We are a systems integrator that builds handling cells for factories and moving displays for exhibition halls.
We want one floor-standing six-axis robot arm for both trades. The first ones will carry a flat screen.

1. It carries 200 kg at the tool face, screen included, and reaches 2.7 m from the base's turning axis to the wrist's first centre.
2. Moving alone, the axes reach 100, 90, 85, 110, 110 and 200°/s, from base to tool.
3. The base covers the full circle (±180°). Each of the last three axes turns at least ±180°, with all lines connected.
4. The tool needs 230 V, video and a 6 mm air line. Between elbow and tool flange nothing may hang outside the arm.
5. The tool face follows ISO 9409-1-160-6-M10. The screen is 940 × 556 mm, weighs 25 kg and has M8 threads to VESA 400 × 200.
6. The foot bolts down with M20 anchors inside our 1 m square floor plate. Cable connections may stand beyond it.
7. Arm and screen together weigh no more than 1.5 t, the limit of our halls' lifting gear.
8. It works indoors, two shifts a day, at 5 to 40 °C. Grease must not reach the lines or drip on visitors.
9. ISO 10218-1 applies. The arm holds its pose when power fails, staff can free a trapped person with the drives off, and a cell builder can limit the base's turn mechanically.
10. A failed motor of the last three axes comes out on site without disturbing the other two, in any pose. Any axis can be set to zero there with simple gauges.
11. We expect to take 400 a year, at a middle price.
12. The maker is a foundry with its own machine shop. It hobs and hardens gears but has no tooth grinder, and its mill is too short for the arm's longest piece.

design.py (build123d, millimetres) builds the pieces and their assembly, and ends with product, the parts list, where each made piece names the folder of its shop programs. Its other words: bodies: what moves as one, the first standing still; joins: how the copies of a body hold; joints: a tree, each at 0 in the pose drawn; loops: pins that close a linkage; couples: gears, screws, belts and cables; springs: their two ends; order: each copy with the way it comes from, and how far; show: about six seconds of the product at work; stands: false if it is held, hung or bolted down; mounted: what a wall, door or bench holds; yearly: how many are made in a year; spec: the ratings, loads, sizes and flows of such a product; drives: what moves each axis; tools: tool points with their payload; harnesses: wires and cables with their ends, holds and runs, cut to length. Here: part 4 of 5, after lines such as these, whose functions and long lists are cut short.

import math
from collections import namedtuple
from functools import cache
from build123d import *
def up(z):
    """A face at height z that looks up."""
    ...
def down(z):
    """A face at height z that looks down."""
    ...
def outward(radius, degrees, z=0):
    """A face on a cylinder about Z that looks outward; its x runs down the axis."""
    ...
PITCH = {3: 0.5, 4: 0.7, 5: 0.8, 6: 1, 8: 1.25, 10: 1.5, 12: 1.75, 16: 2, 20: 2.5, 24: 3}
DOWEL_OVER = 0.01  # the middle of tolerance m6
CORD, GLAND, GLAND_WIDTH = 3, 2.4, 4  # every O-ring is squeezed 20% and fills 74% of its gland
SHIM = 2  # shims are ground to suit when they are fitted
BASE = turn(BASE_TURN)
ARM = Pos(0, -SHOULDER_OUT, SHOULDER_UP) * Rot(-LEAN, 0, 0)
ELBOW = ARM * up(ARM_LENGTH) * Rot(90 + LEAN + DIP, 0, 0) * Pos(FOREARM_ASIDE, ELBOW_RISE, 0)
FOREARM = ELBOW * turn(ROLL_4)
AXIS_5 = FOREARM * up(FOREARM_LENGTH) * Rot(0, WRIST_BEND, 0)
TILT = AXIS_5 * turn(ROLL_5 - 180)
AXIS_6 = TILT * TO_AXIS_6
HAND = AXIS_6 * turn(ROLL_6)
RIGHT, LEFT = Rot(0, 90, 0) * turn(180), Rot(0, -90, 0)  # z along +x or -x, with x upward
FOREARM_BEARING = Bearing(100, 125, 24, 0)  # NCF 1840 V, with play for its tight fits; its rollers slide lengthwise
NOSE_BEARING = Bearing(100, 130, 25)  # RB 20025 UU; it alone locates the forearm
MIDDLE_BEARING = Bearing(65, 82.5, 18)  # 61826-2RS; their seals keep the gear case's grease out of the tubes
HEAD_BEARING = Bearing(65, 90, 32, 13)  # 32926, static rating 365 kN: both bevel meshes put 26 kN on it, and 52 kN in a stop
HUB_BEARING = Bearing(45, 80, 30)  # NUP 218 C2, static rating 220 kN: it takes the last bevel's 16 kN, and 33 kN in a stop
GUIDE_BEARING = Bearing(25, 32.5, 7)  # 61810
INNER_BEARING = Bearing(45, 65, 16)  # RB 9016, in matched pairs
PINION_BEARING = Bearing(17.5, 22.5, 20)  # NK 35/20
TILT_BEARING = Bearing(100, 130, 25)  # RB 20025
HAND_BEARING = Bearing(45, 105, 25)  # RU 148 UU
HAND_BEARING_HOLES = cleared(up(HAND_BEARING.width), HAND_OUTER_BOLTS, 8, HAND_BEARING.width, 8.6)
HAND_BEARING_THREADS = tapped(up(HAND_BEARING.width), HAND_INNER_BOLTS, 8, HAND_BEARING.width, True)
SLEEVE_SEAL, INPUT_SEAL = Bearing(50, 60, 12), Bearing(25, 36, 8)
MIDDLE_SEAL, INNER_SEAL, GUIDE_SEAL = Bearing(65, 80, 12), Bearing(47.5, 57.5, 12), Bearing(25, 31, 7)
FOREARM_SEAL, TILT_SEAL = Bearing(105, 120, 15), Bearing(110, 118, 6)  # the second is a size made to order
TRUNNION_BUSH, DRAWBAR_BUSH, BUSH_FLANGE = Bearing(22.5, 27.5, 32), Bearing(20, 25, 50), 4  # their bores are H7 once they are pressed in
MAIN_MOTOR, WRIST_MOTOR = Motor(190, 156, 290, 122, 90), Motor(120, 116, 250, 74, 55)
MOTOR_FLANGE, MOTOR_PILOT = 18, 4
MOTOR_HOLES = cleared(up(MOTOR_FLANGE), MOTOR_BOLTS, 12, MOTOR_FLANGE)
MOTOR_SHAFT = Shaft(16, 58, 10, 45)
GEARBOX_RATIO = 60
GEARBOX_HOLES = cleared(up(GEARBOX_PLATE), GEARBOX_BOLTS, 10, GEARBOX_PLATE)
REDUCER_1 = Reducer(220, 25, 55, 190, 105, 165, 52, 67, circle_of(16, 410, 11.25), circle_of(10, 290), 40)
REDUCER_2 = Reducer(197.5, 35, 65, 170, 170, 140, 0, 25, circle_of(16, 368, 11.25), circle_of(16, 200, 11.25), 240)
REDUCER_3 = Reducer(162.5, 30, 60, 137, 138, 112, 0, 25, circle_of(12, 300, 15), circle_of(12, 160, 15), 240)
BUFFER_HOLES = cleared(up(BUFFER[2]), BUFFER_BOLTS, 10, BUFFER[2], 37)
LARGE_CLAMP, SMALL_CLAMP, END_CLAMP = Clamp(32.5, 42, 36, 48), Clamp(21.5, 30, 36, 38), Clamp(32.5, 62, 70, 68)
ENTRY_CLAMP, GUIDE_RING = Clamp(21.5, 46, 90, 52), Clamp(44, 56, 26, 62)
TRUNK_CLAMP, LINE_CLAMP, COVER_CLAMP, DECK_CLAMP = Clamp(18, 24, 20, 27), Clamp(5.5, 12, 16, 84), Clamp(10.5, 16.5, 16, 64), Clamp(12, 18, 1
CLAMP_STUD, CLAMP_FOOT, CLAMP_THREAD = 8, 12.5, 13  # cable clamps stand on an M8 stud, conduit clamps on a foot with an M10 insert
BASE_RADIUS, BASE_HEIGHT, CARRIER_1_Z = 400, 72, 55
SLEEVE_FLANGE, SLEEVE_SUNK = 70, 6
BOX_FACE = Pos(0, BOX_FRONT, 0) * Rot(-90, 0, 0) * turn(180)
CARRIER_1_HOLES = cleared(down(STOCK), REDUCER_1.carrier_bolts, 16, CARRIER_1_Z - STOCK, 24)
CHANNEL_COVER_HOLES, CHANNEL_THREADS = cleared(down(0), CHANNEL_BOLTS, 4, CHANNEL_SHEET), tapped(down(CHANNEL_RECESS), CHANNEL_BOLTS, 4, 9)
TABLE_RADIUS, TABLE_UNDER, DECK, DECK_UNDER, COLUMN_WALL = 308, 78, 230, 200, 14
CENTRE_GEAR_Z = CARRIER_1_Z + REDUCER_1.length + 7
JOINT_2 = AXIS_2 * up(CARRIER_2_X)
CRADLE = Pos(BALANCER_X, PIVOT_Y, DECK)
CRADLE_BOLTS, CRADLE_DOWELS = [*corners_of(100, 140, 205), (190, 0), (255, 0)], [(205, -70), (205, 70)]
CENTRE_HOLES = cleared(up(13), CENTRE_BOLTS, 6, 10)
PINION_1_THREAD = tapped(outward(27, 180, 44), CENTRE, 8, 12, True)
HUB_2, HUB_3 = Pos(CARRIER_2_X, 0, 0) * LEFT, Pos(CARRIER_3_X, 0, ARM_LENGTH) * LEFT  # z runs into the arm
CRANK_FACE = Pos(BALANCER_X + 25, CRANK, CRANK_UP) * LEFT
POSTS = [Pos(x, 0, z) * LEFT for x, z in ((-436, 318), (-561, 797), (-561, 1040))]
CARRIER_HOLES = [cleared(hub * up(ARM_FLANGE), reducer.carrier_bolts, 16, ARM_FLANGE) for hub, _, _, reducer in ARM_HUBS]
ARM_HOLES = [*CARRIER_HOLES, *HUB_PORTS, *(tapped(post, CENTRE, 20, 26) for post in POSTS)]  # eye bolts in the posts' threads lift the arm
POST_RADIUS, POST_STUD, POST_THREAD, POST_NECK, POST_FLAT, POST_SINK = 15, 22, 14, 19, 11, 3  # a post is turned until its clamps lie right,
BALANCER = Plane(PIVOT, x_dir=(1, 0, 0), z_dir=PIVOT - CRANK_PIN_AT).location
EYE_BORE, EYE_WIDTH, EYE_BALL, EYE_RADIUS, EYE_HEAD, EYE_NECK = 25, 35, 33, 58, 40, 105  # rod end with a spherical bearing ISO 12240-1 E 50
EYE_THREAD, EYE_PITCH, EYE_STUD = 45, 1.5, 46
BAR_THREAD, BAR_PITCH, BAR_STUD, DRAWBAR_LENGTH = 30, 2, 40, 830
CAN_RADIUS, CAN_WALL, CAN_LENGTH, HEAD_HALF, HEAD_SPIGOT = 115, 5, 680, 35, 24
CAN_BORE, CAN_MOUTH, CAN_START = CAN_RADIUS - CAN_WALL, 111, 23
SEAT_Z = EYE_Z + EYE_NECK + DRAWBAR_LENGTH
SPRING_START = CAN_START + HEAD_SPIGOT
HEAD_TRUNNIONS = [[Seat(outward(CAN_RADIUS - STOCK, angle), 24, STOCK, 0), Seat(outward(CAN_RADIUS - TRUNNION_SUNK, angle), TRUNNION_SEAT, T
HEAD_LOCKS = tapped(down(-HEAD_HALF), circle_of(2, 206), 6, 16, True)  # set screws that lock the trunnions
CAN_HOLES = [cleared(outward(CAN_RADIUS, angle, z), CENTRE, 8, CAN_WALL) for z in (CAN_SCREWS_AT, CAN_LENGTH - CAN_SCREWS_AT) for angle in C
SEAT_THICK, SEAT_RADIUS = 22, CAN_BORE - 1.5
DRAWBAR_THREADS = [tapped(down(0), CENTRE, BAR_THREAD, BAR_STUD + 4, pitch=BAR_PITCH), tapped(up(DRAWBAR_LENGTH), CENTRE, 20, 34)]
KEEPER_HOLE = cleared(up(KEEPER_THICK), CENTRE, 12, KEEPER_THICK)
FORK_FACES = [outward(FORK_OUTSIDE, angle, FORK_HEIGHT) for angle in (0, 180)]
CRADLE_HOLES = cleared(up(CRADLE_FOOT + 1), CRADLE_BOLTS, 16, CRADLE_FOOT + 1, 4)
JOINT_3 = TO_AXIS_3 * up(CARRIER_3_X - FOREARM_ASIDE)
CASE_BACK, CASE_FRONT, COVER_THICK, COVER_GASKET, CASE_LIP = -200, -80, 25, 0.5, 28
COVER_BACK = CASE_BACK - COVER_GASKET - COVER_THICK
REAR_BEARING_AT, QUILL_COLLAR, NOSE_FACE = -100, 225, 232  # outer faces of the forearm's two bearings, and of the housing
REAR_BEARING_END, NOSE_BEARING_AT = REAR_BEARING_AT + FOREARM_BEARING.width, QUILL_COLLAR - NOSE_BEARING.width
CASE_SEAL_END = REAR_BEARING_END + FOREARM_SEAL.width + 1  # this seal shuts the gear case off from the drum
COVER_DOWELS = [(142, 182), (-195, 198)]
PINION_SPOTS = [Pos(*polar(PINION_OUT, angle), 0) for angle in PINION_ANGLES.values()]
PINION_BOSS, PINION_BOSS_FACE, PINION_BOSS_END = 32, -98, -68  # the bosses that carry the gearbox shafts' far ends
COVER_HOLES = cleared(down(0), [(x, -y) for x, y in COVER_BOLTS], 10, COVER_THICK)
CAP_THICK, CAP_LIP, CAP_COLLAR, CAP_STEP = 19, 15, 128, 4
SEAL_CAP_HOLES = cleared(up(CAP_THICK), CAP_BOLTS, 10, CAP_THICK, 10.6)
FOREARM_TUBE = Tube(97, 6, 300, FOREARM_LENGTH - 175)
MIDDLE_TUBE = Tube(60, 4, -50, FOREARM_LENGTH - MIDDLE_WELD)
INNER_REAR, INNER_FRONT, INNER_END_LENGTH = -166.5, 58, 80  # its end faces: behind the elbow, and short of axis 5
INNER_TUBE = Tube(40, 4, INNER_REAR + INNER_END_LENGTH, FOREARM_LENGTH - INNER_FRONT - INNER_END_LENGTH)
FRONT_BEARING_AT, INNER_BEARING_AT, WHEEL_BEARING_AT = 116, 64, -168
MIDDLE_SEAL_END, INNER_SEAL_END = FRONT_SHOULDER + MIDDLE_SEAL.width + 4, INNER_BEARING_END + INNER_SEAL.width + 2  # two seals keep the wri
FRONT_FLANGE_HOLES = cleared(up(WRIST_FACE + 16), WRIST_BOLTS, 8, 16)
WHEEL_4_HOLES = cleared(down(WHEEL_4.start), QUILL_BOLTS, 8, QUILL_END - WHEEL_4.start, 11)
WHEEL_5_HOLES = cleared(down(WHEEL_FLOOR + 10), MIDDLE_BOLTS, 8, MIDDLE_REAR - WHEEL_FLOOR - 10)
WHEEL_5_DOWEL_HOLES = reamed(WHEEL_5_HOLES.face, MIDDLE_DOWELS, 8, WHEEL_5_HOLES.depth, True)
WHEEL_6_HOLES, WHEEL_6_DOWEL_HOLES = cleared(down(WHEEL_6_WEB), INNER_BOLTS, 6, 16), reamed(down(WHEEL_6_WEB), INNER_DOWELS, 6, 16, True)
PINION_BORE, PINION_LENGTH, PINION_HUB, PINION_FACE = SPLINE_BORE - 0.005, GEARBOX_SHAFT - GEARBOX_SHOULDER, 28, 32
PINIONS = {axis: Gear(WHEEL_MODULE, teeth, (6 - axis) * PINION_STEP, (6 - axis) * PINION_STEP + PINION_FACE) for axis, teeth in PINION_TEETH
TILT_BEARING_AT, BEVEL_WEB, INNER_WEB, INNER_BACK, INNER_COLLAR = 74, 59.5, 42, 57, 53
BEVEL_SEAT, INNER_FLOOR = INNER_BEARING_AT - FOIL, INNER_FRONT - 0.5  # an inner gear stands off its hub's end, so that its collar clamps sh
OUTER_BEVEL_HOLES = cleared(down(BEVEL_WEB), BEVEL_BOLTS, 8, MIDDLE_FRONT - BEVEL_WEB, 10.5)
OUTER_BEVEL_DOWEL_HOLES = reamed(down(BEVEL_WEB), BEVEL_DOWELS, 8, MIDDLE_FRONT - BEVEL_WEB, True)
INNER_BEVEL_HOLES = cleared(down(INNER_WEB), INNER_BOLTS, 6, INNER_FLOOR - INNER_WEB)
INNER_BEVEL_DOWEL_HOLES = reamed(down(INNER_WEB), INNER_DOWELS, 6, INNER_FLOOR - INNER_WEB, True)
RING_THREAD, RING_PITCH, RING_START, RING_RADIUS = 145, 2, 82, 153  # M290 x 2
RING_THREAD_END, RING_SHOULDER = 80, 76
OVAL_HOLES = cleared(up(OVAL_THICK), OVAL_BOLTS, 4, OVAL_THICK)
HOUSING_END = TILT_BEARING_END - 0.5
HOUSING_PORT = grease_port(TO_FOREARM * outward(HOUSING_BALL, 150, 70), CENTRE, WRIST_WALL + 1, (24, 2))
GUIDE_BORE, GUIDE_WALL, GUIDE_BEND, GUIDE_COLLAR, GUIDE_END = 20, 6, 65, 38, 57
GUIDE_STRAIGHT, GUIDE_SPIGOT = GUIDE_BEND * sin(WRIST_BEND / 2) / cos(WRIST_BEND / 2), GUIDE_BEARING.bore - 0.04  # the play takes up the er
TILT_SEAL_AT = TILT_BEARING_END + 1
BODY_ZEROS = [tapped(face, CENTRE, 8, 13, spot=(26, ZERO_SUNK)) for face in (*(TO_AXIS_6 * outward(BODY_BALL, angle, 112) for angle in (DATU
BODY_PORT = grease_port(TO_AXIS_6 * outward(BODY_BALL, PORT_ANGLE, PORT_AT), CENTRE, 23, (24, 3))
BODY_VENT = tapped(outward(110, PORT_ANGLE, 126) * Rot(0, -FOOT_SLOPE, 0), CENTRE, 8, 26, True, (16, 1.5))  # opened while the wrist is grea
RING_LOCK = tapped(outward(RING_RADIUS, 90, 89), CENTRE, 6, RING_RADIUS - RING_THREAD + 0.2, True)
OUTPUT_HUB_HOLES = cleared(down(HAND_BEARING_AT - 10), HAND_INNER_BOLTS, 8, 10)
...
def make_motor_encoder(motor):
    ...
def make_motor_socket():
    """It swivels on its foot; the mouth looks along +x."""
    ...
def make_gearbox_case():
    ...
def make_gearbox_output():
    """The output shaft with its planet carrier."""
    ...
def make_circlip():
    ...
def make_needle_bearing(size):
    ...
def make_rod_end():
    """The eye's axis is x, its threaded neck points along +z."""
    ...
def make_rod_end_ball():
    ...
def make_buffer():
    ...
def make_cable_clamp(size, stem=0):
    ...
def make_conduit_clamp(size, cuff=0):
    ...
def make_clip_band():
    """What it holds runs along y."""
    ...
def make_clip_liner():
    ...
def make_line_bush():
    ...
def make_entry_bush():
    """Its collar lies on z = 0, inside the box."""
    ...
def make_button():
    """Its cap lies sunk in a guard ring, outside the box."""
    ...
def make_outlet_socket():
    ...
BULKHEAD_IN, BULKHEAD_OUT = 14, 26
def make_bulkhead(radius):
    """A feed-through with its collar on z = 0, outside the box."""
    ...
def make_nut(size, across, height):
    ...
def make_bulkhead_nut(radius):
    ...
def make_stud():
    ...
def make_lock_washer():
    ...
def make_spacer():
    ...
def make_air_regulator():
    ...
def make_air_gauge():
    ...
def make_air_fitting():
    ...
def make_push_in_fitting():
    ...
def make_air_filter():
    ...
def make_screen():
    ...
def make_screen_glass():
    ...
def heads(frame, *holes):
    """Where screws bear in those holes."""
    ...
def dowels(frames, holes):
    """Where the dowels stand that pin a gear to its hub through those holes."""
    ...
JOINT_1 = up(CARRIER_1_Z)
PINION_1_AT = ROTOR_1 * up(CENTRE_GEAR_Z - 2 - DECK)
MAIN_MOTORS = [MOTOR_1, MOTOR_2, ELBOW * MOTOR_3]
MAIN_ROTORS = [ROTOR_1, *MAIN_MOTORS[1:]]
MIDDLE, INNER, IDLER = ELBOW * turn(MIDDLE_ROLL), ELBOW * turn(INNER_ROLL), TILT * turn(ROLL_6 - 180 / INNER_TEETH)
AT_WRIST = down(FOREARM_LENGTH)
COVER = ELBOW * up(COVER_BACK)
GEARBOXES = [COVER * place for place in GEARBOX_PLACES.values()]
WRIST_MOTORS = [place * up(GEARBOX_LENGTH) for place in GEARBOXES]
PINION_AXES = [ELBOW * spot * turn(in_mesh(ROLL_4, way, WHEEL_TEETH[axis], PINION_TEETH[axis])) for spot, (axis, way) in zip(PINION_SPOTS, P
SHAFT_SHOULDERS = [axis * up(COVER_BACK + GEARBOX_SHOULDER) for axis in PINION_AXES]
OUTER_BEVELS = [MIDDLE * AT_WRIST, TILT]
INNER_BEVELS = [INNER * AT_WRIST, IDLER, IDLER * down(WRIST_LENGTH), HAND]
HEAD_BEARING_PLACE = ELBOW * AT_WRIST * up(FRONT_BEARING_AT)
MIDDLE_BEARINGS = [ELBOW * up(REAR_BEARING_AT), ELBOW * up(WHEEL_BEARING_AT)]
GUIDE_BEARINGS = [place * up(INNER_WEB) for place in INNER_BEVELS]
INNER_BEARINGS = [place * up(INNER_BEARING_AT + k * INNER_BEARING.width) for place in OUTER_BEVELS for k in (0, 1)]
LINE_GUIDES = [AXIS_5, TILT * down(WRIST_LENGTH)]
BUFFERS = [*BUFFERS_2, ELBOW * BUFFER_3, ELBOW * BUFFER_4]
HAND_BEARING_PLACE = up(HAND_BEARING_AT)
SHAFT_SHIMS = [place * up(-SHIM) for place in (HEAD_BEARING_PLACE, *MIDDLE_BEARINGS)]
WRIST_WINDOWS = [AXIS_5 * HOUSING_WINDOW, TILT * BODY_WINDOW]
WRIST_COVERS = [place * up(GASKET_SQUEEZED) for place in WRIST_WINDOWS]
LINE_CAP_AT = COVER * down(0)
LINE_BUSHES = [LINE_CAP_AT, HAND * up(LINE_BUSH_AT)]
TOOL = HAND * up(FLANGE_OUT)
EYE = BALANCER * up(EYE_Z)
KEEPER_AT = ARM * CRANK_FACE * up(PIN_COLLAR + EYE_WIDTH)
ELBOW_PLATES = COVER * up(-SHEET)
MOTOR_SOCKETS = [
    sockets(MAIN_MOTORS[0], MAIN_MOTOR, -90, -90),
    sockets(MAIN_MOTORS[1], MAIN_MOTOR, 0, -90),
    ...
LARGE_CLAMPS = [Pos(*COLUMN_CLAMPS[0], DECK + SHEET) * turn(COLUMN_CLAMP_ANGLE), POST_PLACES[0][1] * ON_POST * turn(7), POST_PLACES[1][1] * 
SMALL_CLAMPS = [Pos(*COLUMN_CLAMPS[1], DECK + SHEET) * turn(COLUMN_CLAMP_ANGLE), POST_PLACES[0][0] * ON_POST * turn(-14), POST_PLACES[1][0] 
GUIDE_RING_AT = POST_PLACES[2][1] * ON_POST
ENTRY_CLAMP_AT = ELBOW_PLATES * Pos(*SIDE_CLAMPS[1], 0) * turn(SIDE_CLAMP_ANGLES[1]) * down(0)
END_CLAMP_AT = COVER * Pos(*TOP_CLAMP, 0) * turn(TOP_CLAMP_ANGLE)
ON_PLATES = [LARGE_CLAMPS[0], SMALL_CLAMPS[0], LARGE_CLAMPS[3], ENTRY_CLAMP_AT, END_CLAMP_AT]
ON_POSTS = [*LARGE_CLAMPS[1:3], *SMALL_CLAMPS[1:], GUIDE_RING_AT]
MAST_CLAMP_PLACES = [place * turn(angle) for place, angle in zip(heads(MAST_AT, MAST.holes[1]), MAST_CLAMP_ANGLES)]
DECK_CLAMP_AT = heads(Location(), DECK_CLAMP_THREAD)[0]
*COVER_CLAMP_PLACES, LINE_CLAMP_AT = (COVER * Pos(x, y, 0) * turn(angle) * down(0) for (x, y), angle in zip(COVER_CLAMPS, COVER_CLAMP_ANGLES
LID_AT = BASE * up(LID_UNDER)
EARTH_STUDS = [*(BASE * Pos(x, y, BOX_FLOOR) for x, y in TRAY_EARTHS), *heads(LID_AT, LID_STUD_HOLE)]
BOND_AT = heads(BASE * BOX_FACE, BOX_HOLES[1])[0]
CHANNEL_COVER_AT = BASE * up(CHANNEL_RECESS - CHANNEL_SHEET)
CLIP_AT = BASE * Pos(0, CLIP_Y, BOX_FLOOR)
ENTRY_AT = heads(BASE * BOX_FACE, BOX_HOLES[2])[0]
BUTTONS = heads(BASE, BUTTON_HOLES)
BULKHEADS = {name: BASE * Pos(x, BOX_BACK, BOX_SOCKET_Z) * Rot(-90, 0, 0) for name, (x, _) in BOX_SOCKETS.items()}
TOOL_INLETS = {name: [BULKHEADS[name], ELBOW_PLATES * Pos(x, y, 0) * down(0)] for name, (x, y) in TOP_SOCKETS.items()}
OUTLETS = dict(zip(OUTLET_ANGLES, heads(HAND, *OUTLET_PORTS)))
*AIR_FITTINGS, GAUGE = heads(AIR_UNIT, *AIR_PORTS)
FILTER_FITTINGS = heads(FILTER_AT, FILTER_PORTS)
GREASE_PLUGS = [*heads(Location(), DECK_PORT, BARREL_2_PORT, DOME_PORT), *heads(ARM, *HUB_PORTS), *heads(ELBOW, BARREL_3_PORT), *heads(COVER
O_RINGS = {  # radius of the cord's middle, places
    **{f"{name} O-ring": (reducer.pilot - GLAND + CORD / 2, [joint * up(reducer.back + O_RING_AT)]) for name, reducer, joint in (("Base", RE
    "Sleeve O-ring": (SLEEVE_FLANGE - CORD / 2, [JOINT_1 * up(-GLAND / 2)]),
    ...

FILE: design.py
PINS = {  # hardened dowels: diameter, length, places
    "Cradle dowel": (20, 60, [CRADLE * Pos(x, y, -20) for x, y in CRADLE_DOWELS]),
    "Wheel dowel": (8, 35, dowels([FOREARM], WHEEL_4_DOWEL_HOLES) + dowels([FOREARM], WHEEL_5_DOWEL_HOLES)),
    "Outer dowel": (8, 24, dowels(OUTER_BEVELS, OUTER_BEVEL_DOWEL_HOLES)),
    "Inner dowel": (6, 24, dowels(INNER_BEVELS, INNER_BEVEL_DOWEL_HOLES) + dowels([FOREARM], WHEEL_6_DOWEL_HOLES)),
}

# Cap screws are of class 12.9. All threads but the earth bolts' go in with medium thread locker, which also seals them.
CAP, BUTTON, SET = "ISO4762", "ISO7380", "ISO4026"
SCREWS = {  # standard, size, length, places
    "Base carrier bolt": (CAP, 16, 50, heads(BASE, CARRIER_1_HOLES)),
    "Base case bolt": (CAP, 12, 50, heads(JOINT_1, case_holes(REDUCER_1))),
    "Centre gear screw": (CAP, 6, 20, heads(up(CENTRE_GEAR_Z), CENTRE_HOLES)),
    "Pinion set screw": (SET, 8, 10, [PINION_1_AT * PINION_1_THREAD.face * up(-1)]),
    "Motor bolt": (CAP, 12, 35, [spot for place in MAIN_MOTORS for spot in heads(place, MOTOR_HOLES)]),
    "Shoulder case bolt": (CAP, 12, 50, heads(JOINT_2, case_holes(REDUCER_2))),
    "Shoulder carrier bolt": (CAP, 16, 55, heads(ARM, CARRIER_HOLES[0])),
    "Elbow case bolt": (CAP, 12, 55, heads(ELBOW * JOINT_3, case_holes(REDUCER_3))),
    "Elbow carrier bolt": (CAP, 16, 55, heads(ARM, CARRIER_HOLES[1])),
    "Buffer screw": (CAP, 10, 25, [spot for place in BUFFERS for spot in heads(place, BUFFER_HOLES)]),
    "Cradle bolt": (CAP, 16, 65, heads(CRADLE, CRADLE_HOLES)),
    "Seat bolt": (CAP, 20, 50, [BALANCER * up(SEAT_Z + SEAT_THICK)]),
    "Can screw": (BUTTON, 8, 16, heads(BALANCER * up(CAN_START), *CAN_HOLES)),
    "Trunnion set screw": (SET, 6, 12, [place * up(-3) for place in heads(BALANCER, HEAD_LOCKS)]),
    "Keeper screw": (CAP, 12, 25, heads(KEEPER_AT, KEEPER_HOLE)),
    "Seal cap screw": (CAP, 10, 40, heads(ELBOW * up(NOSE_FACE), SEAL_CAP_HOLES)),
    "Forearm wheel screw": (CAP, 8, 30, heads(FOREARM, WHEEL_4_HOLES)),
    "Middle wheel screw": (CAP, 8, 40, heads(FOREARM, WHEEL_5_HOLES)),
    "Inner wheel screw": (CAP, 6, 25, heads(FOREARM, WHEEL_6_HOLES)),
    "Gear cover screw": (CAP, 10, 40, heads(COVER, COVER_HOLES)),
    "Line cap screw": (CAP, 5, 16, heads(LINE_CAP_AT, LINE_CAP_HOLES)),
    "Gearbox screw": (CAP, 10, 30, [spot for place in GEARBOXES for spot in heads(place, GEARBOX_HOLES)]),
    "Outer bevel screw": (CAP, 8, 25, [spot for place in OUTER_BEVELS for spot in heads(place, OUTER_BEVEL_HOLES)]),
    "Inner bevel screw": (CAP, 6, 25, [spot for place in INNER_BEVELS for spot in heads(place, INNER_BEVEL_HOLES)]),
    "Wrist screw": (CAP, 8, 30, heads(FOREARM * AT_WRIST, FRONT_FLANGE_HOLES)),
    "Ring lock screw": (SET, 6, 8, heads(AXIS_5, RING_LOCK)),
    "Vent screw": (BUTTON, 8, 16, heads(TILT, BODY_VENT)),
    "Wrist cover screw": (BUTTON, 4, 8, [spot for place in WRIST_COVERS for spot in heads(place, OVAL_HOLES)]),
    "Hand bearing screw": (CAP, 8, 30, heads(AXIS_6 * HAND_BEARING_PLACE, HAND_BEARING_HOLES)),
    "Output hub screw": (CAP, 8, 20, heads(HAND, OUTPUT_HUB_HOLES)),
    "Drum screw": (CAP, 8, 25, heads(HAND, OUTLET_HOLES)),
    "Skirt screw": (BUTTON, 5, 12, heads(HAND, *SKIRT_HOLES)),
    "Tool flange screw": (CAP, 8, 25, heads(HAND, TOOL_FLANGE_HOLES)),
    "Adapter screw": (CAP, 10, 25, heads(TOOL, ADAPTER_HOLES)),
    "Screen screw": (CAP, 8, 20, heads(TOOL, ADAPTER_VESA)),
    "Column bracket screw": (CAP, 8, 20, [*heads(up(DECK), COLUMN_PLATE_HOLES[0], SHELF_HOLES[0]), *heads(MAST_AT, MAST.holes[0])]),
    "Elbow bracket screw": (CAP, 8, 20, heads(ELBOW_PLATES, SIDE_PLATE_HOLES[0], TOP_PLATE_HOLES[0])),
    "Plate clamp screw": (CAP, 10, 20, [place * down(-SHEET) for place in ON_PLATES]),
    "Post clamp screw": (CAP, 10, 35, [place * down(POST_SINK - POST_RADIUS - POST_FLAT) for place in ON_POSTS]),
    "Air unit screw": (CAP, 6, 16, [*heads(up(DECK), SHELF_HOLES[1]), *heads(AIR_UNIT, AIR_HOLES)]),
    "Box screw": (CAP, 8, 12, heads(BASE * BOX_FACE, BOX_HOLES[0])),
    "Earth screw": (CAP, 5, 10, [BOND_AT * up(LOCK_WASHER)]),
    "Lid screw": (BUTTON, 5, 10, heads(LID_AT, LID_HOLES)),
    "Channel screw": (BUTTON, 4, 8, heads(CHANNEL_COVER_AT, CHANNEL_COVER_HOLES)),
    "Board screw": (CAP, 3, 6, [BOARD * Pos(x, y, BOARD_THICK) for x, y in BOARD_BOLTS]),
}


def screws(name):
    *size, places = SCREWS[name]
    return copies(make_screw(*size), places)


def pins(name):
    d, length, places = PINS[name]
    return copies(make_dowel(d + DOWEL_OVER, length), places)


def o_rings(name):
    radius, places = O_RINGS[name]
    return copies(make_o_ring(radius), places)


def inlet_nuts(name):
    return copies(make_bulkhead_nut(BOX_SOCKETS[name][1]), [place * down(-wall) for place, wall in zip(TOOL_INLETS[name], (BOX_SHEET, SHEET))])


def copies(piece, places):
    return [place * piece for place in places]


if __name__ == "__main__":
    assembly = Compound(children=[
        BASE * make_base(),  # Base-1
        BASE * RATING_PLATE_AT * make_rating_plate(),  # Rating plate-1
        up(CARRIER_1_Z - SLEEVE_SUNK) * make_cable_sleeve(),  # Cable sleeve-1
        CHANNEL_COVER_AT * make_channel_cover(),  # Channel cover-1
        BASE * make_box_tray(),  # Box tray-1
        BASE * BOX_FACE * make_box_front(),  # Box front-1
        BASE * BOX_FACE * up(BOX_DEPTH - BOX_SHEET) * make_box_panel(),  # Box panel-1
        BASE * up(BOX_TOP) * make_box_frame(),  # Box frame-1
        BASE * up(BOX_TOP + BOX_FRAME) * make_box_gasket(),  # Box gasket-1
        ENTRY_AT * make_entry_bush(),  # Entry bush-1
        *copies(make_button(), BUTTONS),  # Release button
        *copies(make_bulkhead_nut(BUTTON_RADIUS), [place * down(-BOX_SHEET) for place in BUTTONS]),  # Release button nut
        *copies(make_stud(), [place * up(-BOX_SHEET) for place in EARTH_STUDS]),  # Earth stud
        *copies(make_lock_washer(), [*EARTH_STUDS, BOND_AT]),  # Earth lock washer
        *copies(make_nut(5, 8, 4.7), [place * up(LOCK_WASHER) for place in EARTH_STUDS]),  # Earth nut
        LID_AT * make_box_lid(),  # Box lid-1
        BOARD * make_brake_board(),  # Brake board-1
        *copies(make_spacer(), [BOARD * Pos(x, y, -SPACER - BOX_SHEET) for x, y in BOARD_BOLTS]),  # Board spacer
        BULKHEADS["power"] * make_bulkhead(BOX_SOCKETS["power"][1]),  # Power inlet-1
        BULKHEADS["power"] * down(-BOX_SHEET) * make_bulkhead_nut(BOX_SOCKETS["power"][1]),  # Power inlet nut-1
        BULKHEADS["signal"] * make_bulkhead(BOX_SOCKETS["signal"][1]),  # Signal inlet-1
        BULKHEADS["signal"] * down(-BOX_SHEET) * make_bulkhead_nut(BOX_SOCKETS["signal"][1]),  # Signal inlet nut-1
        *copies(make_bulkhead(BOX_SOCKETS["mains"][1]), TOOL_INLETS["mains"]),  # Mains inlet
        *inlet_nuts("mains"),  # Mains inlet nut
        *copies(make_bulkhead(BOX_SOCKETS["video"][1]), TOOL_INLETS["video"]),  # Video inlet
        *inlet_nuts("video"),  # Video inlet nut
        *copies(make_bulkhead(BOX_SOCKETS["air"][1]), TOOL_INLETS["air"]),  # Air inlet
        *inlet_nuts("air"),  # Air inlet nut
        *copies(make_stud(), [CLIP_AT * Pos(x, y, -BOX_SHEET) for x, y in CLIP_STUDS]),  # Clip stud
        CLIP_AT * make_clip_band(),  # Clip band-1
        CLIP_AT * outward(0, 90, CLIP_HEIGHT) * make_clip_liner(),  # Clip liner-1
        *copies(make_nut(5, 8, 4.7), [CLIP_AT * Pos(x, y, CLIP_BAND) for x, y in CLIP_STUDS]),  # Clip nut
        JOINT_1 * make_reducer_case(REDUCER_1),  # Base reducer case-1
        BASE * JOINT_1 * make_reducer_carrier(REDUCER_1),  # Base reducer carrier-1
        JOINT_1 * make_reducer_sun(REDUCER_1),  # Base reducer sun-1
        up(CENTRE_GEAR_Z) * make_centre_gear(),  # Centre gear-1
        PINION_1_AT * make_column_pinion(),  # Column pinion-1
        Location() * make_column(),  # Column-1
        down(DECK - 2) * make_seal(SLEEVE_SEAL),  # Sleeve seal-1
        *copies(make_motor_stator(MAIN_MOTOR), MAIN_MOTORS),  # Main motor stator
        *copies(make_motor_rotor(MAIN_MOTOR), MAIN_ROTORS),  # Main motor rotor
        *copies(make_motor_brake(MAIN_MOTOR), MAIN_MOTORS),  # Main motor brake
        *copies(make_motor_encoder(MAIN_MOTOR), MAIN_MOTORS),  # Main motor encoder
        *copies(make_motor_socket(), sum(MOTOR_SOCKETS[:3], [])),  # Main motor socket
        *copies(make_key(MOTOR_SHAFT), [place * key_place(MOTOR_SHAFT) for place in MAIN_ROTORS]),  # Motor key
        *copies(make_seal(INPUT_SEAL), [place * down(-MOTOR_PILOT - 2) for place in MAIN_MOTORS[1:]]),  # Input seal
        JOINT_2 * make_reducer_case(REDUCER_2),  # Shoulder reducer case-1
        ARM * HUB_2 * down(0) * make_reducer_carrier(REDUCER_2),  # Shoulder reducer carrier-1
        JOINT_2 * make_reducer_sun(REDUCER_2),  # Shoulder reducer sun-1
        *copies(make_buffer(), BUFFERS),  # Buffer
        *copies(make_grease_plug(), GREASE_PLUGS),  # Grease plug
        up(DECK) * make_column_plate(),  # Column plate-1
        MAST_AT * make_cable_mast(),  # Cable mast-1
        *copies(make_cable_clamp(TRUNK_CLAMP, MAST_STEM), MAST_CLAMP_PLACES),  # Mast clamp
        DECK_CLAMP_AT * make_cable_clamp(DECK_CLAMP),  # Deck clamp-1
        up(DECK) * make_shelf(),  # Shelf-1
        AIR_UNIT * make_air_regulator(),  # Air regulator-1
        GAUGE * make_air_gauge(),  # Air gauge-1
        *copies(make_air_fitting(), AIR_FITTINGS),  # Air fitting
        FILTER_AT * make_air_filter(),  # Air filter-1
        *copies(make_push_in_fitting(), FILTER_FITTINGS),  # Filter fitting
        ARM * make_lower_arm(),  # Lower arm-1
        ARM * POSTS[0] * make_long_post(),  # Long post-1
        *copies(make_short_post(), [ARM * post for post in POSTS[1:]]),  # Short post
        *copies(make_nut(20, 30, 10), [ARM * post for post in POSTS]),  # Post nut
        *copies(make_conduit_clamp(LARGE_CLAMP), LARGE_CLAMPS),  # Large clamp
        *copies(make_conduit_clamp(SMALL_CLAMP), SMALL_CLAMPS),  # Small clamp
        GUIDE_RING_AT * make_conduit_clamp(GUIDE_RING),  # Guide ring-1
        CRADLE * make_cradle(),  # Cradle-1
        *copies(make_bush(TRUNNION_BUSH, BUSH_FLANGE), [CRADLE * face for face in FORK_FACES]),  # Trunnion bush
        *copies(make_trunnion(), [BALANCER * socket.face for _, socket in HEAD_TRUNNIONS]),  # Trunnion
        BALANCER * make_balancer_head(),  # Balancer head-1
        BALANCER * down(-HEAD_HALF) * make_bush(DRAWBAR_BUSH),  # Drawbar bush-1
        BALANCER * up(CAN_START) * make_balancer_can(),  # Balancer can-1
        BALANCER * up(CAN_START + CAN_LENGTH) * make_balancer_lid(),  # Balancer lid-1
        BALANCER * up(SPRING_START) * make_outer_spring(),  # Outer spring-1
        BALANCER * up(SPRING_START) * make_inner_spring(),  # Inner spring-1
        BALANCER * up(SEAT_Z) * make_spring_seat(),  # Spring seat-1
        EYE * up(EYE_NECK) * make_drawbar(),  # Drawbar-1
        EYE * up(EYE_NECK) * make_drawbar_stud(),  # Drawbar stud-1
        EYE * make_rod_end(),  # Rod end-1
        EYE * RIGHT * make_rod_end_ball(),  # Rod end ball-1
        ARM * CRANK_FACE * make_crank_pin(),  # Crank pin-1
        KEEPER_AT * make_keeper(),  # Keeper-1
        ELBOW * JOINT_3 * make_reducer_case(REDUCER_3),  # Elbow reducer case-1
        ARM * HUB_3 * down(0) * make_reducer_carrier(REDUCER_3),  # Elbow reducer carrier-1
        ELBOW * JOINT_3 * make_reducer_sun(REDUCER_3),  # Elbow reducer sun-1
        ELBOW * make_elbow_housing(),  # Elbow housing-1
        ELBOW * make_nose_liner(),  # Nose liner-1
        ELBOW * make_rear_liner(),  # Rear liner-1
        ELBOW * up(NOSE_FACE) * make_seal_cap(),  # Seal cap-1
        *copies(make_seal(FOREARM_SEAL), [ELBOW * down(z) for z in (NOSE_FACE + CAP_LIP, CASE_SEAL_END)]),  # Forearm seal
        COVER * up(COVER_THICK) * make_cover_gasket(),  # Cover gasket-1
        COVER * make_gear_cover(),  # Gear cover-1
        COVER * up(2) * make_seal(SLEEVE_SEAL),  # Sleeve seal-2
        *copies(make_dowel(10, 24), [ELBOW * Pos(x, y, CASE_BACK - 12) for x, y in COVER_DOWELS]),  # Cover dowel
        *copies(make_gearbox_case(), GEARBOXES),  # Wrist gearbox case
        *copies(make_gearbox_output(), [axis * down(COVER_BACK) for axis in PINION_AXES]),  # Wrist gearbox output
        *copies(make_motor_stator(WRIST_MOTOR), WRIST_MOTORS),  # Wrist motor stator
        *copies(make_motor_rotor(WRIST_MOTOR), WRIST_MOTORS),  # Wrist motor rotor
        *copies(make_motor_brake(WRIST_MOTOR), WRIST_MOTORS),  # Wrist motor brake
        *copies(make_motor_encoder(WRIST_MOTOR), WRIST_MOTORS),  # Wrist motor encoder
        *copies(make_motor_socket(), sum(MOTOR_SOCKETS[3:], [])),  # Wrist motor socket
        SHAFT_SHOULDERS[0] * make_splined_pinion(PINIONS[4]),  # Forearm pinion-1
        SHAFT_SHOULDERS[1] * make_splined_pinion(PINIONS[5]),  # Wrist pinion-1
        SHAFT_SHOULDERS[2] * make_splined_pinion(PINIONS[6]),  # Hand pinion-1
        *copies(make_circlip(), [place * up(PINION_LENGTH) for place in SHAFT_SHOULDERS]),  # Pinion circlip
        *copies(make_needle_bearing(PINION_BEARING), [ELBOW * spot * up(PINION_BOSS_FACE) for spot in PINION_SPOTS]),  # Pinion bearing
        ELBOW_PLATES * make_side_plate(),  # Side plate-1
        ELBOW_PLATES * make_top_plate(),  # Top plate-1
        ENTRY_CLAMP_AT * make_conduit_clamp(ENTRY_CLAMP),  # Entry clamp-1
        END_CLAMP_AT * make_conduit_clamp(END_CLAMP, cuff=150),  # End clamp-1
        LINE_CAP_AT * make_line_cap(),  # Line cap-1
        LINE_CLAMP_AT * make_cable_clamp(LINE_CLAMP),  # Line clamp-1
        *copies(make_cable_clamp(COVER_CLAMP), COVER_CLAMP_PLACES),  # Cover clamp
        ELBOW * up(NOSE_BEARING_AT) * make_outer_ring(NOSE_BEARING),  # Nose bearing outer ring-1
        ELBOW * up(NOSE_BEARING_AT) * make_inner_ring(NOSE_BEARING),  # Nose bearing inner ring-1
        ELBOW * up(REAR_BEARING_AT) * make_outer_ring(FOREARM_BEARING),  # Forearm bearing outer ring-1
        ELBOW * up(REAR_BEARING_AT) * make_inner_ring(FOREARM_BEARING),  # Forearm bearing inner ring-1
        HEAD_BEARING_PLACE * make_outer_ring(HEAD_BEARING),  # Head bearing outer ring-1
        HEAD_BEARING_PLACE * make_inner_ring(HEAD_BEARING),  # Head bearing inner ring-1
        ELBOW * AT_WRIST * down(MIDDLE_SEAL_END) * make_seal(MIDDLE_SEAL),  # Middle seal-1
        ELBOW * AT_WRIST * down(INNER_SEAL_END) * make_seal(INNER_SEAL),  # Inner seal-1
        *copies(make_outer_ring(MIDDLE_BEARING), MIDDLE_BEARINGS),  # Middle bearing outer ring
        *copies(make_inner_ring(MIDDLE_BEARING), MIDDLE_BEARINGS),  # Middle bearing inner ring
        *copies(make_outer_ring(INNER_BEARING), INNER_BEARINGS),  # Bevel bearing outer ring

        *copies(make_inner_ring(INNER_BEARING), INNER_BEARINGS),  # Bevel bearing inner ring
        *copies(make_forearm_shim(), [FOREARM * up(REAR_BEARING_AT - SHIM), TILT * up(TILT_BEARING_AT - SHIM)]),  # Forearm shim
        *copies(make_mesh_shim(), [place * up(BEVEL_SEAT) for place in INNER_BEVELS]),  # Mesh shim
        *copies(make_race_shim(), [place * up(BEVEL_SEAT) for place in OUTER_BEVELS]),  # Race shim
        *copies(make_shaft_shim(), SHAFT_SHIMS),  # Shaft shim
        FOREARM * make_forearm_quill(),  # Forearm quill-1
        FOREARM * make_quill_spacer(),  # Quill spacer-1
        FOREARM * up(FOREARM_TUBE.start) * make_forearm_tube(),  # Forearm tube-1
        FOREARM * AT_WRIST * make_forearm_flange(),  # Forearm flange-1
        FOREARM * make_forearm_wheel(),  # Forearm wheel-1
        FOREARM * make_middle_shaft_tail(),  # Middle shaft tail-1
        MIDDLE * up(MIDDLE_TUBE.start) * make_middle_shaft_tube(),  # Middle shaft tube-1
        MIDDLE * AT_WRIST * make_middle_shaft_head(),  # Middle shaft head-1
        FOREARM * make_middle_wheel(),  # Middle wheel-1
        *copies(make_inner_shaft_end(), [FOREARM * up(INNER_REAR), INNER * AT_WRIST * up(INNER_FRONT)]),  # Inner shaft end
        INNER * up(INNER_TUBE.start) * make_inner_shaft_tube(),  # Inner shaft tube-1
        FOREARM * make_inner_wheel(),  # Inner wheel-1
        *copies(make_outer_bevel_gear(), OUTER_BEVELS),  # Outer bevel gear
        *copies(make_inner_bevel_gear(), INNER_BEVELS),  # Inner bevel gear
        IDLER * up(INNER_FRONT) * make_idler_hub(),  # Idler hub-1
        *copies(make_line_guide(), LINE_GUIDES),  # Line guide
        *copies(make_outer_ring(GUIDE_BEARING), GUIDE_BEARINGS),  # Guide bearing outer ring
        *copies(make_inner_ring(GUIDE_BEARING), GUIDE_BEARINGS),  # Guide bearing inner ring
        *copies(make_seal(GUIDE_SEAL, GUIDE_SPIGOT), [place * down(GUIDE_END) for place in INNER_BEVELS]),  # Guide seal
        AXIS_5 * make_wrist_housing(),  # Wrist housing-1
        AXIS_5 * up(TILT_BEARING_AT) * make_outer_ring(TILT_BEARING),  # Tilt bearing outer ring-1
        AXIS_5 * up(TILT_BEARING_AT) * make_inner_ring(TILT_BEARING),  # Tilt bearing inner ring-1
        AXIS_5 * make_ring_nut(),  # Ring nut-1
        AXIS_5 * down(TILT_SEAL_AT + TILT_SEAL.width) * make_seal(TILT_SEAL),  # Tilt seal-1
        TILT * make_wrist_body(),  # Wrist body-1
        *copies(make_wrist_gasket(), WRIST_WINDOWS),  # Wrist gasket
        *copies(make_wrist_cover(), WRIST_COVERS),  # Wrist cover
        *copies(make_zero_pin(), heads(TILT, *BODY_ZEROS)),  # Zero pin
        AXIS_6 * HAND_BEARING_PLACE * make_outer_ring(HAND_BEARING, HAND_BEARING_HOLES),  # Hand bearing outer ring-1
        HAND * HAND_BEARING_PLACE * make_inner_ring(HAND_BEARING, HAND_BEARING_THREADS),  # Hand bearing inner ring-1
        HAND * make_output_hub(),  # Output hub-1
        AXIS_6 * up(INNER_BEARING_AT) * make_outer_ring(HUB_BEARING),  # Hub bearing outer ring-1
        AXIS_6 * up(INNER_BEARING_AT) * make_inner_ring(HUB_BEARING),  # Hub bearing inner ring-1
        *copies(make_line_bush(), LINE_BUSHES),  # Line bush
        HAND * make_outlet_drum(),  # Outlet drum-1
        HAND * make_drum_skirt(),  # Drum skirt-1
        OUTLETS["mains"] * make_outlet_socket(),  # Mains socket-1
        OUTLETS["video"] * make_outlet_socket(),  # Video socket-1
        OUTLETS["air"] * make_outlet_socket(),  # Air coupling-1
        *copies(make_outlet_socket(), [OUTLETS["spare"], OUTLETS["second spare"]]),  # Blanked gland
        HAND * make_tool_flange(),  # Tool flange-1
        TOOL * Pos(*TOOL_DOWEL[0], -11) * make_dowel(10, 20),  # Tool dowel-1
        TOOL * make_screen_adapter(),  # Screen adapter-1
        TOOL * make_screen(),  # Screen-1
        TOOL * SCREEN_FRONT * up(GLASS_SUNK) * make_screen_glass(),  # Screen glass-1
        *o_rings("Base O-ring"),  # Base O-ring
        *o_rings("Shoulder O-ring"),  # Shoulder O-ring
        *o_rings("Elbow O-ring"),  # Elbow O-ring
        *o_rings("Sleeve O-ring"),  # Sleeve O-ring
        *o_rings("Motor O-ring"),  # Motor O-ring
        *o_rings("Hub O-ring"),  # Hub O-ring
        *o_rings("Cap O-ring"),  # Cap O-ring
        *o_rings("Gearbox O-ring"),  # Gearbox O-ring
        *o_rings("Wrist O-ring"),  # Wrist O-ring
        *o_rings("Hand O-ring"),  # Hand O-ring
        *pins("Cradle dowel"),  # Cradle dowel
        *pins("Wheel dowel"),  # Wheel dowel
        *pins("Outer dowel"),  # Outer dowel
        *pins("Inner dowel"),  # Inner dowel
        *screws("Base carrier bolt"),  # Base carrier bolt
        *screws("Base case bolt"),  # Base case bolt
        *screws("Centre gear screw"),  # Centre gear screw
        *screws("Pinion set screw"),  # Pinion set screw
        *screws("Motor bolt"),  # Motor bolt
        *screws("Shoulder case bolt"),  # Shoulder case bolt
        *screws("Shoulder carrier bolt"),  # Shoulder carrier bolt
        *screws("Elbow case bolt"),  # Elbow case bolt
        *screws("Elbow carrier bolt"),  # Elbow carrier bolt
        *screws("Buffer screw"),  # Buffer screw
        *screws("Cradle bolt"),  # Cradle bolt
        *screws("Seat bolt"),  # Seat bolt
        *screws("Can screw"),  # Can screw
        *screws("Trunnion set screw"),  # Trunnion set screw
        *screws("Keeper screw"),  # Keeper screw
        *screws("Seal cap screw"),  # Seal cap screw
        *screws("Forearm wheel screw"),  # Forearm wheel screw
        *screws("Middle wheel screw"),  # Middle wheel screw
        *screws("Inner wheel screw"),  # Inner wheel screw
        *screws("Gear cover screw"),  # Gear cover screw
        *screws("Line cap screw"),  # Line cap screw
        *screws("Gearbox screw"),  # Gearbox screw
        *screws("Outer bevel screw"),  # Outer bevel screw
        *screws("Inner bevel screw"),  # Inner bevel screw
        *screws("Wrist screw"),  # Wrist screw
        *screws("Ring lock screw"),  # Ring lock screw
        *screws("Vent screw"),  # Vent screw
        *screws("Wrist cover screw"),  # Wrist cover screw
        *screws("Hand bearing screw"),  # Hand bearing screw
        *screws("Output hub screw"),  # Output hub screw
        *screws("Drum screw"),  # Drum screw
        *screws("Skirt screw"),  # Skirt screw
        *screws("Tool flange screw"),  # Tool flange screw
        *screws("Adapter screw"),  # Adapter screw
        *screws("Screen screw"),  # Screen screw
        *screws("Column bracket screw"),  # Column bracket screw
        *screws("Elbow bracket screw"),  # Elbow bracket screw
        *screws("Plate clamp screw"),  # Plate clamp screw
        *screws("Post clamp screw"),  # Post clamp screw
        *screws("Air unit screw"),  # Air unit screw
        *screws("Box screw"),  # Box screw
        *screws("Earth screw"),  # Earth screw
        *screws("Lid screw"),  # Lid screw
        *screws("Channel screw"),  # Channel screw
        *screws("Board screw"),  # Board screw
    ])

# ---------------------------------------------------------------- Product


def one(*names):
    return [f"{name}-1" for name in names]


def some(name, *numbers):
    return [f"{name}-{number}" for number in numbers]


def every(*names):
    return [f"{name}-{k + 1}" for name in names for k in range(len((SCREWS | PINS | O_RINGS)[name][-1]))]


def share(name, which, of):
    """The screws or dowels of one of several like joints."""
    count = len(every(name)) // of
    return every(name)[(which - 1) * count : which * count]


def point(place, x=0, y=0, z=0):
    return [round(c, 3) for c in (place * Pos(x, y, z)).position]


def way(place, x=0, y=0, z=1):
    return [round(c, 6) for c in ((place * Pos(x, y, z)).position - place.position).normalized()]


IRON, CAST_ALLOY, ALLOY, STEEL, GEAR_STEEL, TOUGH_STEEL, PLATE_STEEL = "ductile iron", "aluminium A356", "aluminium 6061-T6", "structural steel S355", "case-hardening steel 16MnCr5", "alloy steel 42CrMo4", "mild steel S235"
GASKET_RUBBER, GASKET_PAPER = "rubber", "card"  # NBR sheet and oil-proof gasket paper
RED, BLACK, GREY, BRIGHT = "#b01826 paint", "black paint", "#62666a paint", "ground steel"
MADE = [
    (IRON, RED, ["Base", "Column", "Lower arm", "Wrist housing", "Wrist body"]),
    (IRON, BLACK, ["Cradle"]),
    (CAST_ALLOY, RED, ["Elbow housing"]),
    (ALLOY, RED, ["Gear cover", "Seal cap", "Wrist cover"]),
    (ALLOY, BLACK, ["Balancer can", "Balancer lid", "Line cap", "Outlet drum", "Drum skirt"]),
    ("aluminium 7075-T6", BLACK, ["Balancer head"]),
    ("aluminium 5052-H32", "aluminium", ["Rating plate"]),
    (STEEL, RED, ["Forearm quill", "Forearm tube", "Forearm flange"]),
    (STEEL, "steel", ["Middle shaft tail", "Middle shaft tube", "Middle shaft head", "Inner shaft end", "Inner shaft tube"]),
    (GEAR_STEEL, BRIGHT, ["Centre gear", "Column pinion", "Wrist pinion", "Forearm wheel", "Middle wheel", "Inner wheel", "Outer bevel gear", "Inner bevel gear"]),
    (TOUGH_STEEL, "blackened steel", ["Trunnion", "Crank pin", "Ring nut", "Tool flange", "Idler hub", "Output hub"]),
    ("steel C45", "blackened steel", ["Cable sleeve", "Spring seat", "Keeper", "Long post", "Short post", "Zero pin"]),
    ("hardened shaft steel", BRIGHT, ["Drawbar"]),
    ("spring steel", "blackened steel", ["Outer spring", "Inner spring"]),  # 54SiCr6, coiled hot, shot-peened and preset to work between 400 and 860 MPa
    (PLATE_STEEL, BLACK, ["Column plate", "Side plate", "Top plate", "Shelf", "Cable mast", "Screen adapter"]),
    (STEEL, BRIGHT, ["Forearm shim", "Shaft shim"]),
    (GASKET_RUBBER, "black rubber", ["Wrist gasket"]),
    (GASKET_PAPER, "card", ["Cover gasket"]),
    ("steel DC01", GREY, ["Box tray", "Box lid"]),
    ("galvanised steel DX51D", "zinc steel", ["Channel cover"]),
    ("FR4", "green", ["Brake board"]),
    ("steel DC01", GREY, ["Box front", "Box panel"]),
    (PLATE_STEEL, GREY, ["Box frame"]),
    (GASKET_RUBBER, "black rubber", ["Box gasket"]),
    (STEEL, BRIGHT, ["Quill spacer"]),
    (TOUGH_STEEL, "blackened steel", ["Drawbar stud"]),
    ("steel DC01", "steel", ["Mesh shim", "Race shim"]),
    (IRON, "#303234 plastic", ["Line guide"]),
    (GEAR_STEEL, BRIGHT, ["Forearm pinion", "Hand pinion"]),
    ("steel C45", "blackened steel", ["Nose liner"]),
    ("stainless steel 304", "steel", ["Rear liner"]),
]


def female(*holes):
    return [{"male": False, "d": h.d, "pitch": h.pitch, "from": point(h.face, x, y, -h.sink), "to": point(h.face, x, y, -h.depth)} for h in holes for x, y in h.spots]


def male(d, start, end, pitch=None, outside=True):
    return [{"male": outside, "d": d, "pitch": pitch or PITCH[d], "from": [0, 0, start], "to": [0, 0, end]}]


PLANNED_THREADS = {
    "Lower arm": female(*ARM_HOLES[2:]),
    "Long post": male(20, POST_THREAD, -POST_STUD),
    "Short post": male(20, POST_THREAD, -POST_STUD),
    "Drawbar": female(*DRAWBAR_THREADS),
    "Drawbar stud": male(EYE_THREAD, 0, -EYE_STUD, EYE_PITCH) + male(BAR_THREAD, 5, BAR_STUD, BAR_PITCH),
    "Wrist housing": male(2 * RING_THREAD, RING_THREAD_END, HOUSING_END, RING_PITCH) + female(HOUSING_PORT),
    "Ring nut": male(2 * RING_THREAD, RING_START, 95, RING_PITCH, False),
    "Wrist body": female(*BODY_ZEROS, BODY_PORT),
    "Zero pin": male(8, -2.5, -9),
}


def unit(name, *parts, material="steel", **more):
    """The pieces of one bought unit: (piece, finish, grams) or (piece, finish, grams, threads)."""
    return {piece: {"bought": name, "material": material, "finish": finish, "grams": grams, **more, **({"threads": threads[0]} if threads else {})} for piece, finish, grams, *threads in parts}


def reducer_unit(name, reducer, rating, grams, *sun_threads):
    bought = f"cycloidal reducer {2 * reducer.flange:g} mm, ratio {reducer.ratio}, {rating} N m, with main bearings and output seal"
    return unit(bought, (f"{name} reducer case", "blackened steel", grams[0]), (f"{name} reducer carrier", BRIGHT, grams[1], female(carrier_threads(reducer))), (f"{name} reducer sun", BRIGHT, grams[2], *sun_threads))


def bearing_unit(name, kind, size, grams, *threads):
    return unit(f"{kind} {2 * size.bore:g} x {2 * size.outer:g} x {size.width}", (f"{name} bearing outer ring", BRIGHT, grams[0]), (f"{name} bearing inner ring", BRIGHT, grams[1], *threads), material="bearing steel")


def seal_unit(name, size, grams):
    return unit(f"rotary shaft seal {2 * size.bore:g} x {2 * size.outer:g} x {size.width}, type A, nbr", (name, "black rubber", grams), material="rubber")


def conduit_clamp_unit(name, kind, grams, finish="black plastic"):
    return unit(f"{kind}, hinged, with M10 steel insert", (name, finish, grams, male(10, 0, CLAMP_THREAD, outside=False)), material="PA6")


def cable_clamp_unit(name, size, grams):
    return unit(f"cable clamp {2 * size.bore:g}, hinged, swivelling on a steel stem M8", (name, "black plastic", grams, male(8, 0, -CLAMP_STUD)))


def outlet_unit(name, kind):
    return unit(f"{kind}, M20 x 1.5", (name, "nickel", 70, male(20, 0, -14, 1.5)), material="brass")


def inlet_unit(name, kind, radius, grams):
    return unit(kind, (name, "nickel", grams, male(2 * radius, 0, -BULKHEAD_IN, 1.5))) | unit(f"lock nut M{2 * radius:g} x 1.5", (f"{name} nut", "nickel", round(radius), male(2 * radius, 0, 5, 1.5, False)))


CLIP, SCREEN = "saddle clip for 35 mm cable, steel with epdm sleeve", "plasma screen 37 inch, 230 V 280 W, with its own switch and fuse"
PIECES = {
    **{name: {"folder": name.lower().replace(" ", "_"), "material": material, "finish": finish, **({"threads": PLANNED_THREADS[name]} if name in PLANNED_THREADS else {})} for material, finish, names in MADE for name in names},
    **{name: {"bought": f"{standard} M{size}x{length}"} for name, (standard, size, length, _) in SCREWS.items()},
    **unit("AC servo motor 400 V 6 kW, 26 N m standing at 16 A, peak 78 N m, 3600 rpm, with 24 V brake and absolute encoder", ("Main motor stator", "#26262a paint", 16000), ("Main motor rotor", BRIGHT, 6500), ("Main motor brake", "blackened steel", 3000), ("Main motor encoder", "green plastic", 250), ("Main motor socket", "nickel", 120)),
    **unit(f"AC servo gear motor 400 V 2.5 kW, 11 N m standing at 8 A, peak 30 N m, 4400 rpm, with sealed low-backlash planetary gearbox {GEARBOX_RATIO}:1, hardened and splined shaft to order, 24 V brake and absolute encoder", ("Wrist gearbox case", RED, 7500), ("Wrist gearbox output", BRIGHT, 5500), ("Wrist motor stator", "#26262a paint", 6000), ("Wrist motor rotor", BRIGHT, 2600), ("Wrist motor brake", "blackened steel", 1100), ("Wrist motor encoder", "green plastic", 200), ("Wrist motor socket", "nickel", 120)),
    **reducer_unit("Base", REDUCER_1, 3100, (31000, 42000, 2000), female(SUN_1_THREADS)),
    **reducer_unit("Shoulder", REDUCER_2, 7000, (43000, 58000, 1000)),
    **reducer_unit("Elbow", REDUCER_3, 4900, (25000, 31200, 800)),
    **bearing_unit("Nose", "sealed crossed roller bearing", NOSE_BEARING, (2000, 2000)),
    **bearing_unit("Forearm", "full complement cylindrical roller bearing", FOREARM_BEARING, (1200, 1400)),
    **bearing_unit("Head", "tapered roller bearing", HEAD_BEARING, (900, 1500)),
    **bearing_unit("Hub", "cylindrical roller bearing", HUB_BEARING, (1150, 1300)),
    **bearing_unit("Guide", "thin section ball bearing", GUIDE_BEARING, (27, 25)),
    **bearing_unit("Middle", "sealed thin section ball bearing", MIDDLE_BEARING, (470, 460)),
    **bearing_unit("Bevel", "crossed roller bearing", INNER_BEARING, (400, 350)),
    **bearing_unit("Tilt", "crossed roller bearing", TILT_BEARING, (2000, 2000)),
    **unit("needle roller bearing NK 35/20, 35 x 45 x 20", ("Pinion bearing", BRIGHT, 70), material="bearing steel"),
    **bearing_unit("Hand", "sealed and bolted crossed roller bearing", HAND_BEARING, (3040, 1860), female(HAND_BEARING_THREADS)),
    **seal_unit("Sleeve seal", SLEEVE_SEAL, 91),
    **seal_unit("Input seal", INPUT_SEAL, 35),
    **seal_unit("Forearm seal", FOREARM_SEAL, 330),
    **seal_unit("Tilt seal", TILT_SEAL, 70),
    **seal_unit("Middle seal", MIDDLE_SEAL, 170),
    **seal_unit("Inner seal", INNER_SEAL, 85),
    **seal_unit("Guide seal", GUIDE_SEAL, 15),
    **{name: {"bought": f"O-ring {2 * int(radius - CORD / 2)} x {CORD}, nbr", "material": "rubber", "finish": "black rubber", "grams": round(radius / 18, 1)} for name, (radius, _) in O_RINGS.items()},
    **{name: {"bought": f"hardened dowel pin {d} m6 x {length}, steel, ISO 8734", "material": "steel", "finish": BRIGHT, "grams": round(d * d * length / 163, 1)} for name, (d, length, _) in PINS.items()},
    **unit("parallel key DIN6885 A 10 x 8 x 45", ("Motor key", BRIGHT, 27)),
    **unit("external circlip 35 x 1.5, DIN 471", ("Pinion circlip", "blackened steel", 4), material="spring steel", flexible=True),
    **unit("screw plug M16x1.5 with captive nbr seal, steel, hexagon socket 8", ("Grease plug", "zinc steel", 30, male(16, 0, -12, 1.5))),
    **unit("stop buffer 78 x 70 x 50, polyurethane on a steel shoe", ("Buffer", "#e0b000 plastic", 750)),
    **unit("flanged bronze bush 45 x 55 x 36, with graphite plugs", ("Trunnion bush", "bronze", 290), material="phosphor bronze"),
    **unit("bronze bush 40 x 50 x 50, with graphite plugs", ("Drawbar bush", "bronze", 310), material="phosphor bronze"),
    **unit("lined hydraulic rod end 50 with thread M45 x 1.5, dynamic load 156 kN", ("Rod end", "zinc steel", 2900, male(EYE_THREAD, EYE_NECK - EYE_STUD, EYE_NECK, EYE_PITCH, False)), ("Rod end ball", BRIGHT, 310)),
    **conduit_clamp_unit("Large clamp", "conduit clamp 65", 150),
    **conduit_clamp_unit("Small clamp", "conduit clamp 43", 100),
    **conduit_clamp_unit("End clamp", "conduit end clamp 65 with cuff", 900),
    **conduit_clamp_unit("Entry clamp", "conduit end clamp 43", 450),
    **conduit_clamp_unit("Guide ring", "conduit guide ring 88", 160, "white plastic"),
    **cable_clamp_unit("Mast clamp", TRUNK_CLAMP, 90),
    **cable_clamp_unit("Line clamp", LINE_CLAMP, 40),
    **cable_clamp_unit("Cover clamp", COVER_CLAMP, 80),
    **cable_clamp_unit("Deck clamp", DECK_CLAMP, 100),
    **unit(CLIP, ("Clip band", "zinc steel", 22)),
    **unit(CLIP, ("Clip liner", "black rubber", 9), material="rubber"),
    **unit("split nbr cable bush 67 x 11 x 20", ("Line bush", "black rubber", 80), material="rubber"),
    **unit("split nbr cable bush 42 x 35 x 8, with sealing compound between the cables", ("Entry bush", "black rubber", 6), material="rubber"),
    **outlet_unit("Mains socket", "bulkhead socket M12 power, S-coded, 630 V 12 A, earth contact bonded to its shell"),
    **outlet_unit("Video socket", "bulkhead socket BNC"),
    **outlet_unit("Air coupling", "self-sealing bulkhead coupling for 6 mm hose"),
    **outlet_unit("Blanked gland", "gland with blanking cap"),
    **inlet_unit("Power inlet", "feed-through connector size 32, 25 poles, 500 V 23 A", BOX_SOCKETS["power"][1], 420),
    **inlet_unit("Signal inlet", "feed-through connector M23, 17 poles", BOX_SOCKETS["signal"][1], 110),
    **inlet_unit("Mains inlet", "feed-through connector M12 power, S-coded, 630 V 12 A, leading earth contact bonded to its shell", BOX_SOCKETS["mains"][1], 70),
    **inlet_unit("Video inlet", "insulated feed-through connector BNC, 75 ohm", BOX_SOCKETS["video"][1], 40),
    **inlet_unit("Release button", "guarded momentary push button 22, IP67, 24 V 6 A DC-13", BUTTON_RADIUS, 60),
    **inlet_unit("Air inlet", "bulkhead push-in fitting 6", BOX_SOCKETS["air"][1], 32),
    **unit("air pressure regulator 10 bar, G1/4", ("Air regulator", "#2a55a0 paint", 700, female(*AIR_PORTS)), material="aluminium"),
    **unit("pressure gauge 80, 10 bar, G1/4", ("Air gauge", "#d8d2c0 paint", 250, male(G_QUARTER[0], 0, -8, G_QUARTER[1])), material="aluminium"),
    **unit("shut-off coupling G1/4 for 6 mm hose", ("Air fitting", "brass", 90, male(G_QUARTER[0], 0, -8, G_QUARTER[1])), material="brass"),
    **unit("air filter block 10 bar, G1/4, with drain", ("Air filter", BLACK, 900, female(FILTER_THREADS, FILTER_PORTS)), material="aluminium"),
    **unit("push-in fitting G1/4 for 6 mm hose", ("Filter fitting", "nickel", 21, male(G_QUARTER[0], 0, -7, G_QUARTER[1])), material="brass"),
    **unit("spring lock washer M5, DIN 127 B, 5.1 x 9.2 x 1.2", ("Earth lock washer", "zinc steel", 0.4)),
    "Earth stud": {"bought": "STUD M5x12"},
    "Earth nut": {"bought": "ISO4032 M5"},
    "Clip stud": {"bought": "STUD M5x12"},
    "Clip nut": {"bought": "ISO4032 M5"},
    "Board spacer": {"bought": "STANDOFF M3x10"},
    "Post nut": {"bought": "ISO4035 M20"},
    "Cover dowel": {"bought": "ISO2338 10x24"},
    "Tool dowel": {"bought": "ISO2338 10x20"},
    **unit(SCREEN, ("Screen", "#101014 plastic", 22000, female(SCREEN_THREADS)), material="aluminium"),
    **unit(SCREEN, ("Screen glass", "#24222e plastic", 3000), material="glass"),
}


def motor(size, k):
    """The fixed copies of one motor."""
    return [f"{size} motor {part}-{k}" for part in ("stator", "brake", "encoder")] + some(f"{size} motor socket", 2 * k - 1, 2 * k)


def rings(name, k=1):
    return [f"{name} bearing outer ring-{k}", f"{name} bearing inner ring-{k}"]


def tool_inlets(k, what="inlet"):
    return [f"{name.title()} {what}-{k}" for name in TOOL_INLETS]


def outer(name, *numbers):
    return some(f"{name} bearing outer ring", *numbers)


def inner(name, *numbers):
    return some(f"{name} bearing inner ring", *numbers)


PINION_COPIES = dict(enumerate(one("Forearm pinion", "Wrist pinion", "Hand pinion"), 1))
BODIES = {
    "base": ["Base-1"],
    "column": one("Column", "Base reducer case", "Sleeve seal", "Input seal", "Shoulder reducer case", "Column plate", "Cable mast", "Deck clamp", "Shelf", "Air regulator", "Air gauge", "Air filter", "Large clamp", "Small clamp", "Cradle")
    + motor("Main", 1) + motor("Main", 2) + [copy for name in ("Buffer", "Mast clamp", "Air fitting", "Filter fitting", "Trunnion bush", "Plate clamp screw") for copy in some(name, 1, 2)] + some("Grease plug", 1, 2, 3)
    + every("Base O-ring", "Shoulder O-ring", "Motor O-ring", "Base case bolt", "Shoulder case bolt", "Cradle bolt", "Cradle dowel", "Column bracket screw", "Air unit screw") + every("Motor bolt")[:8] + every("Buffer screw")[:4],
    "centre gear": one("Base reducer sun", "Centre gear") + every("Centre gear screw"),
    "rotor 1": one("Main motor rotor", "Motor key", "Column pinion", "Pinion set screw"),
    "rotor 2": ["Main motor rotor-2", "Motor key-2", "Shoulder reducer sun-1"],
    "lower arm": one("Lower arm", "Shoulder reducer carrier", "Elbow reducer carrier", "Long post", "Guide ring", "Crank pin", "Keeper", "Rod end ball") + some("Short post", 1, 2) + some("Post nut", 1, 2, 3) + some("Large clamp", 2, 3) + some("Small clamp", 2, 3)
    + some("Grease plug", 4, 5) + every("Hub O-ring", "Shoulder carrier bolt", "Elbow carrier bolt", "Keeper screw", "Post clamp screw"),
    "balancer": one("Balancer head", "Drawbar bush", "Balancer can", "Balancer lid", "Outer spring", "Inner spring") + some("Trunnion", 1, 2) + every("Can screw", "Trunnion set screw"),
    "drawbar": one("Drawbar", "Drawbar stud", "Spring seat", "Rod end", "Seat bolt"),
    "elbow": one("Elbow housing", "Nose liner", "Rear liner", "Elbow reducer case", "Seal cap", "Cover gasket", "Gear cover", "Side plate", "Top plate", "Entry clamp", "End clamp", "Line cap", "Line bush", "Line clamp") + some("Cover clamp", 1, 2) + ["Sleeve seal-2", "Input seal-2", "Buffer-3", "Buffer-4", "Large clamp-4"]
    + motor("Main", 3) + motor("Wrist", 1) + motor("Wrist", 2) + motor("Wrist", 3) + some("Wrist gearbox case", 1, 2, 3) + some("Cover dowel", 1, 2) + some("Grease plug", 6, 7, 8) + some("Plate clamp screw", 3, 4, 5)
    + outer("Nose", 1) + outer("Forearm", 1) + some("Forearm seal", 1, 2) + some("Pinion bearing", 1, 2, 3) + tool_inlets(2) + tool_inlets(2, "inlet nut")
    + every("Elbow O-ring", "Cap O-ring", "Gearbox O-ring", "Elbow case bolt", "Seal cap screw", "Gear cover screw", "Line cap screw", "Gearbox screw", "Elbow bracket screw") + share("Motor bolt", 3, 3) + share("Buffer screw", 2, 2),
    "rotor 3": ["Main motor rotor-3", "Motor key-3", "Elbow reducer sun-1"],
    **{f"pinion {k + 3}": [f"Wrist gearbox output-{k}", copy, f"Pinion circlip-{k}"] for k, copy in PINION_COPIES.items()},
    **{f"rotor {k + 3}": [f"Wrist motor rotor-{k}"] for k in (1, 2, 3)},
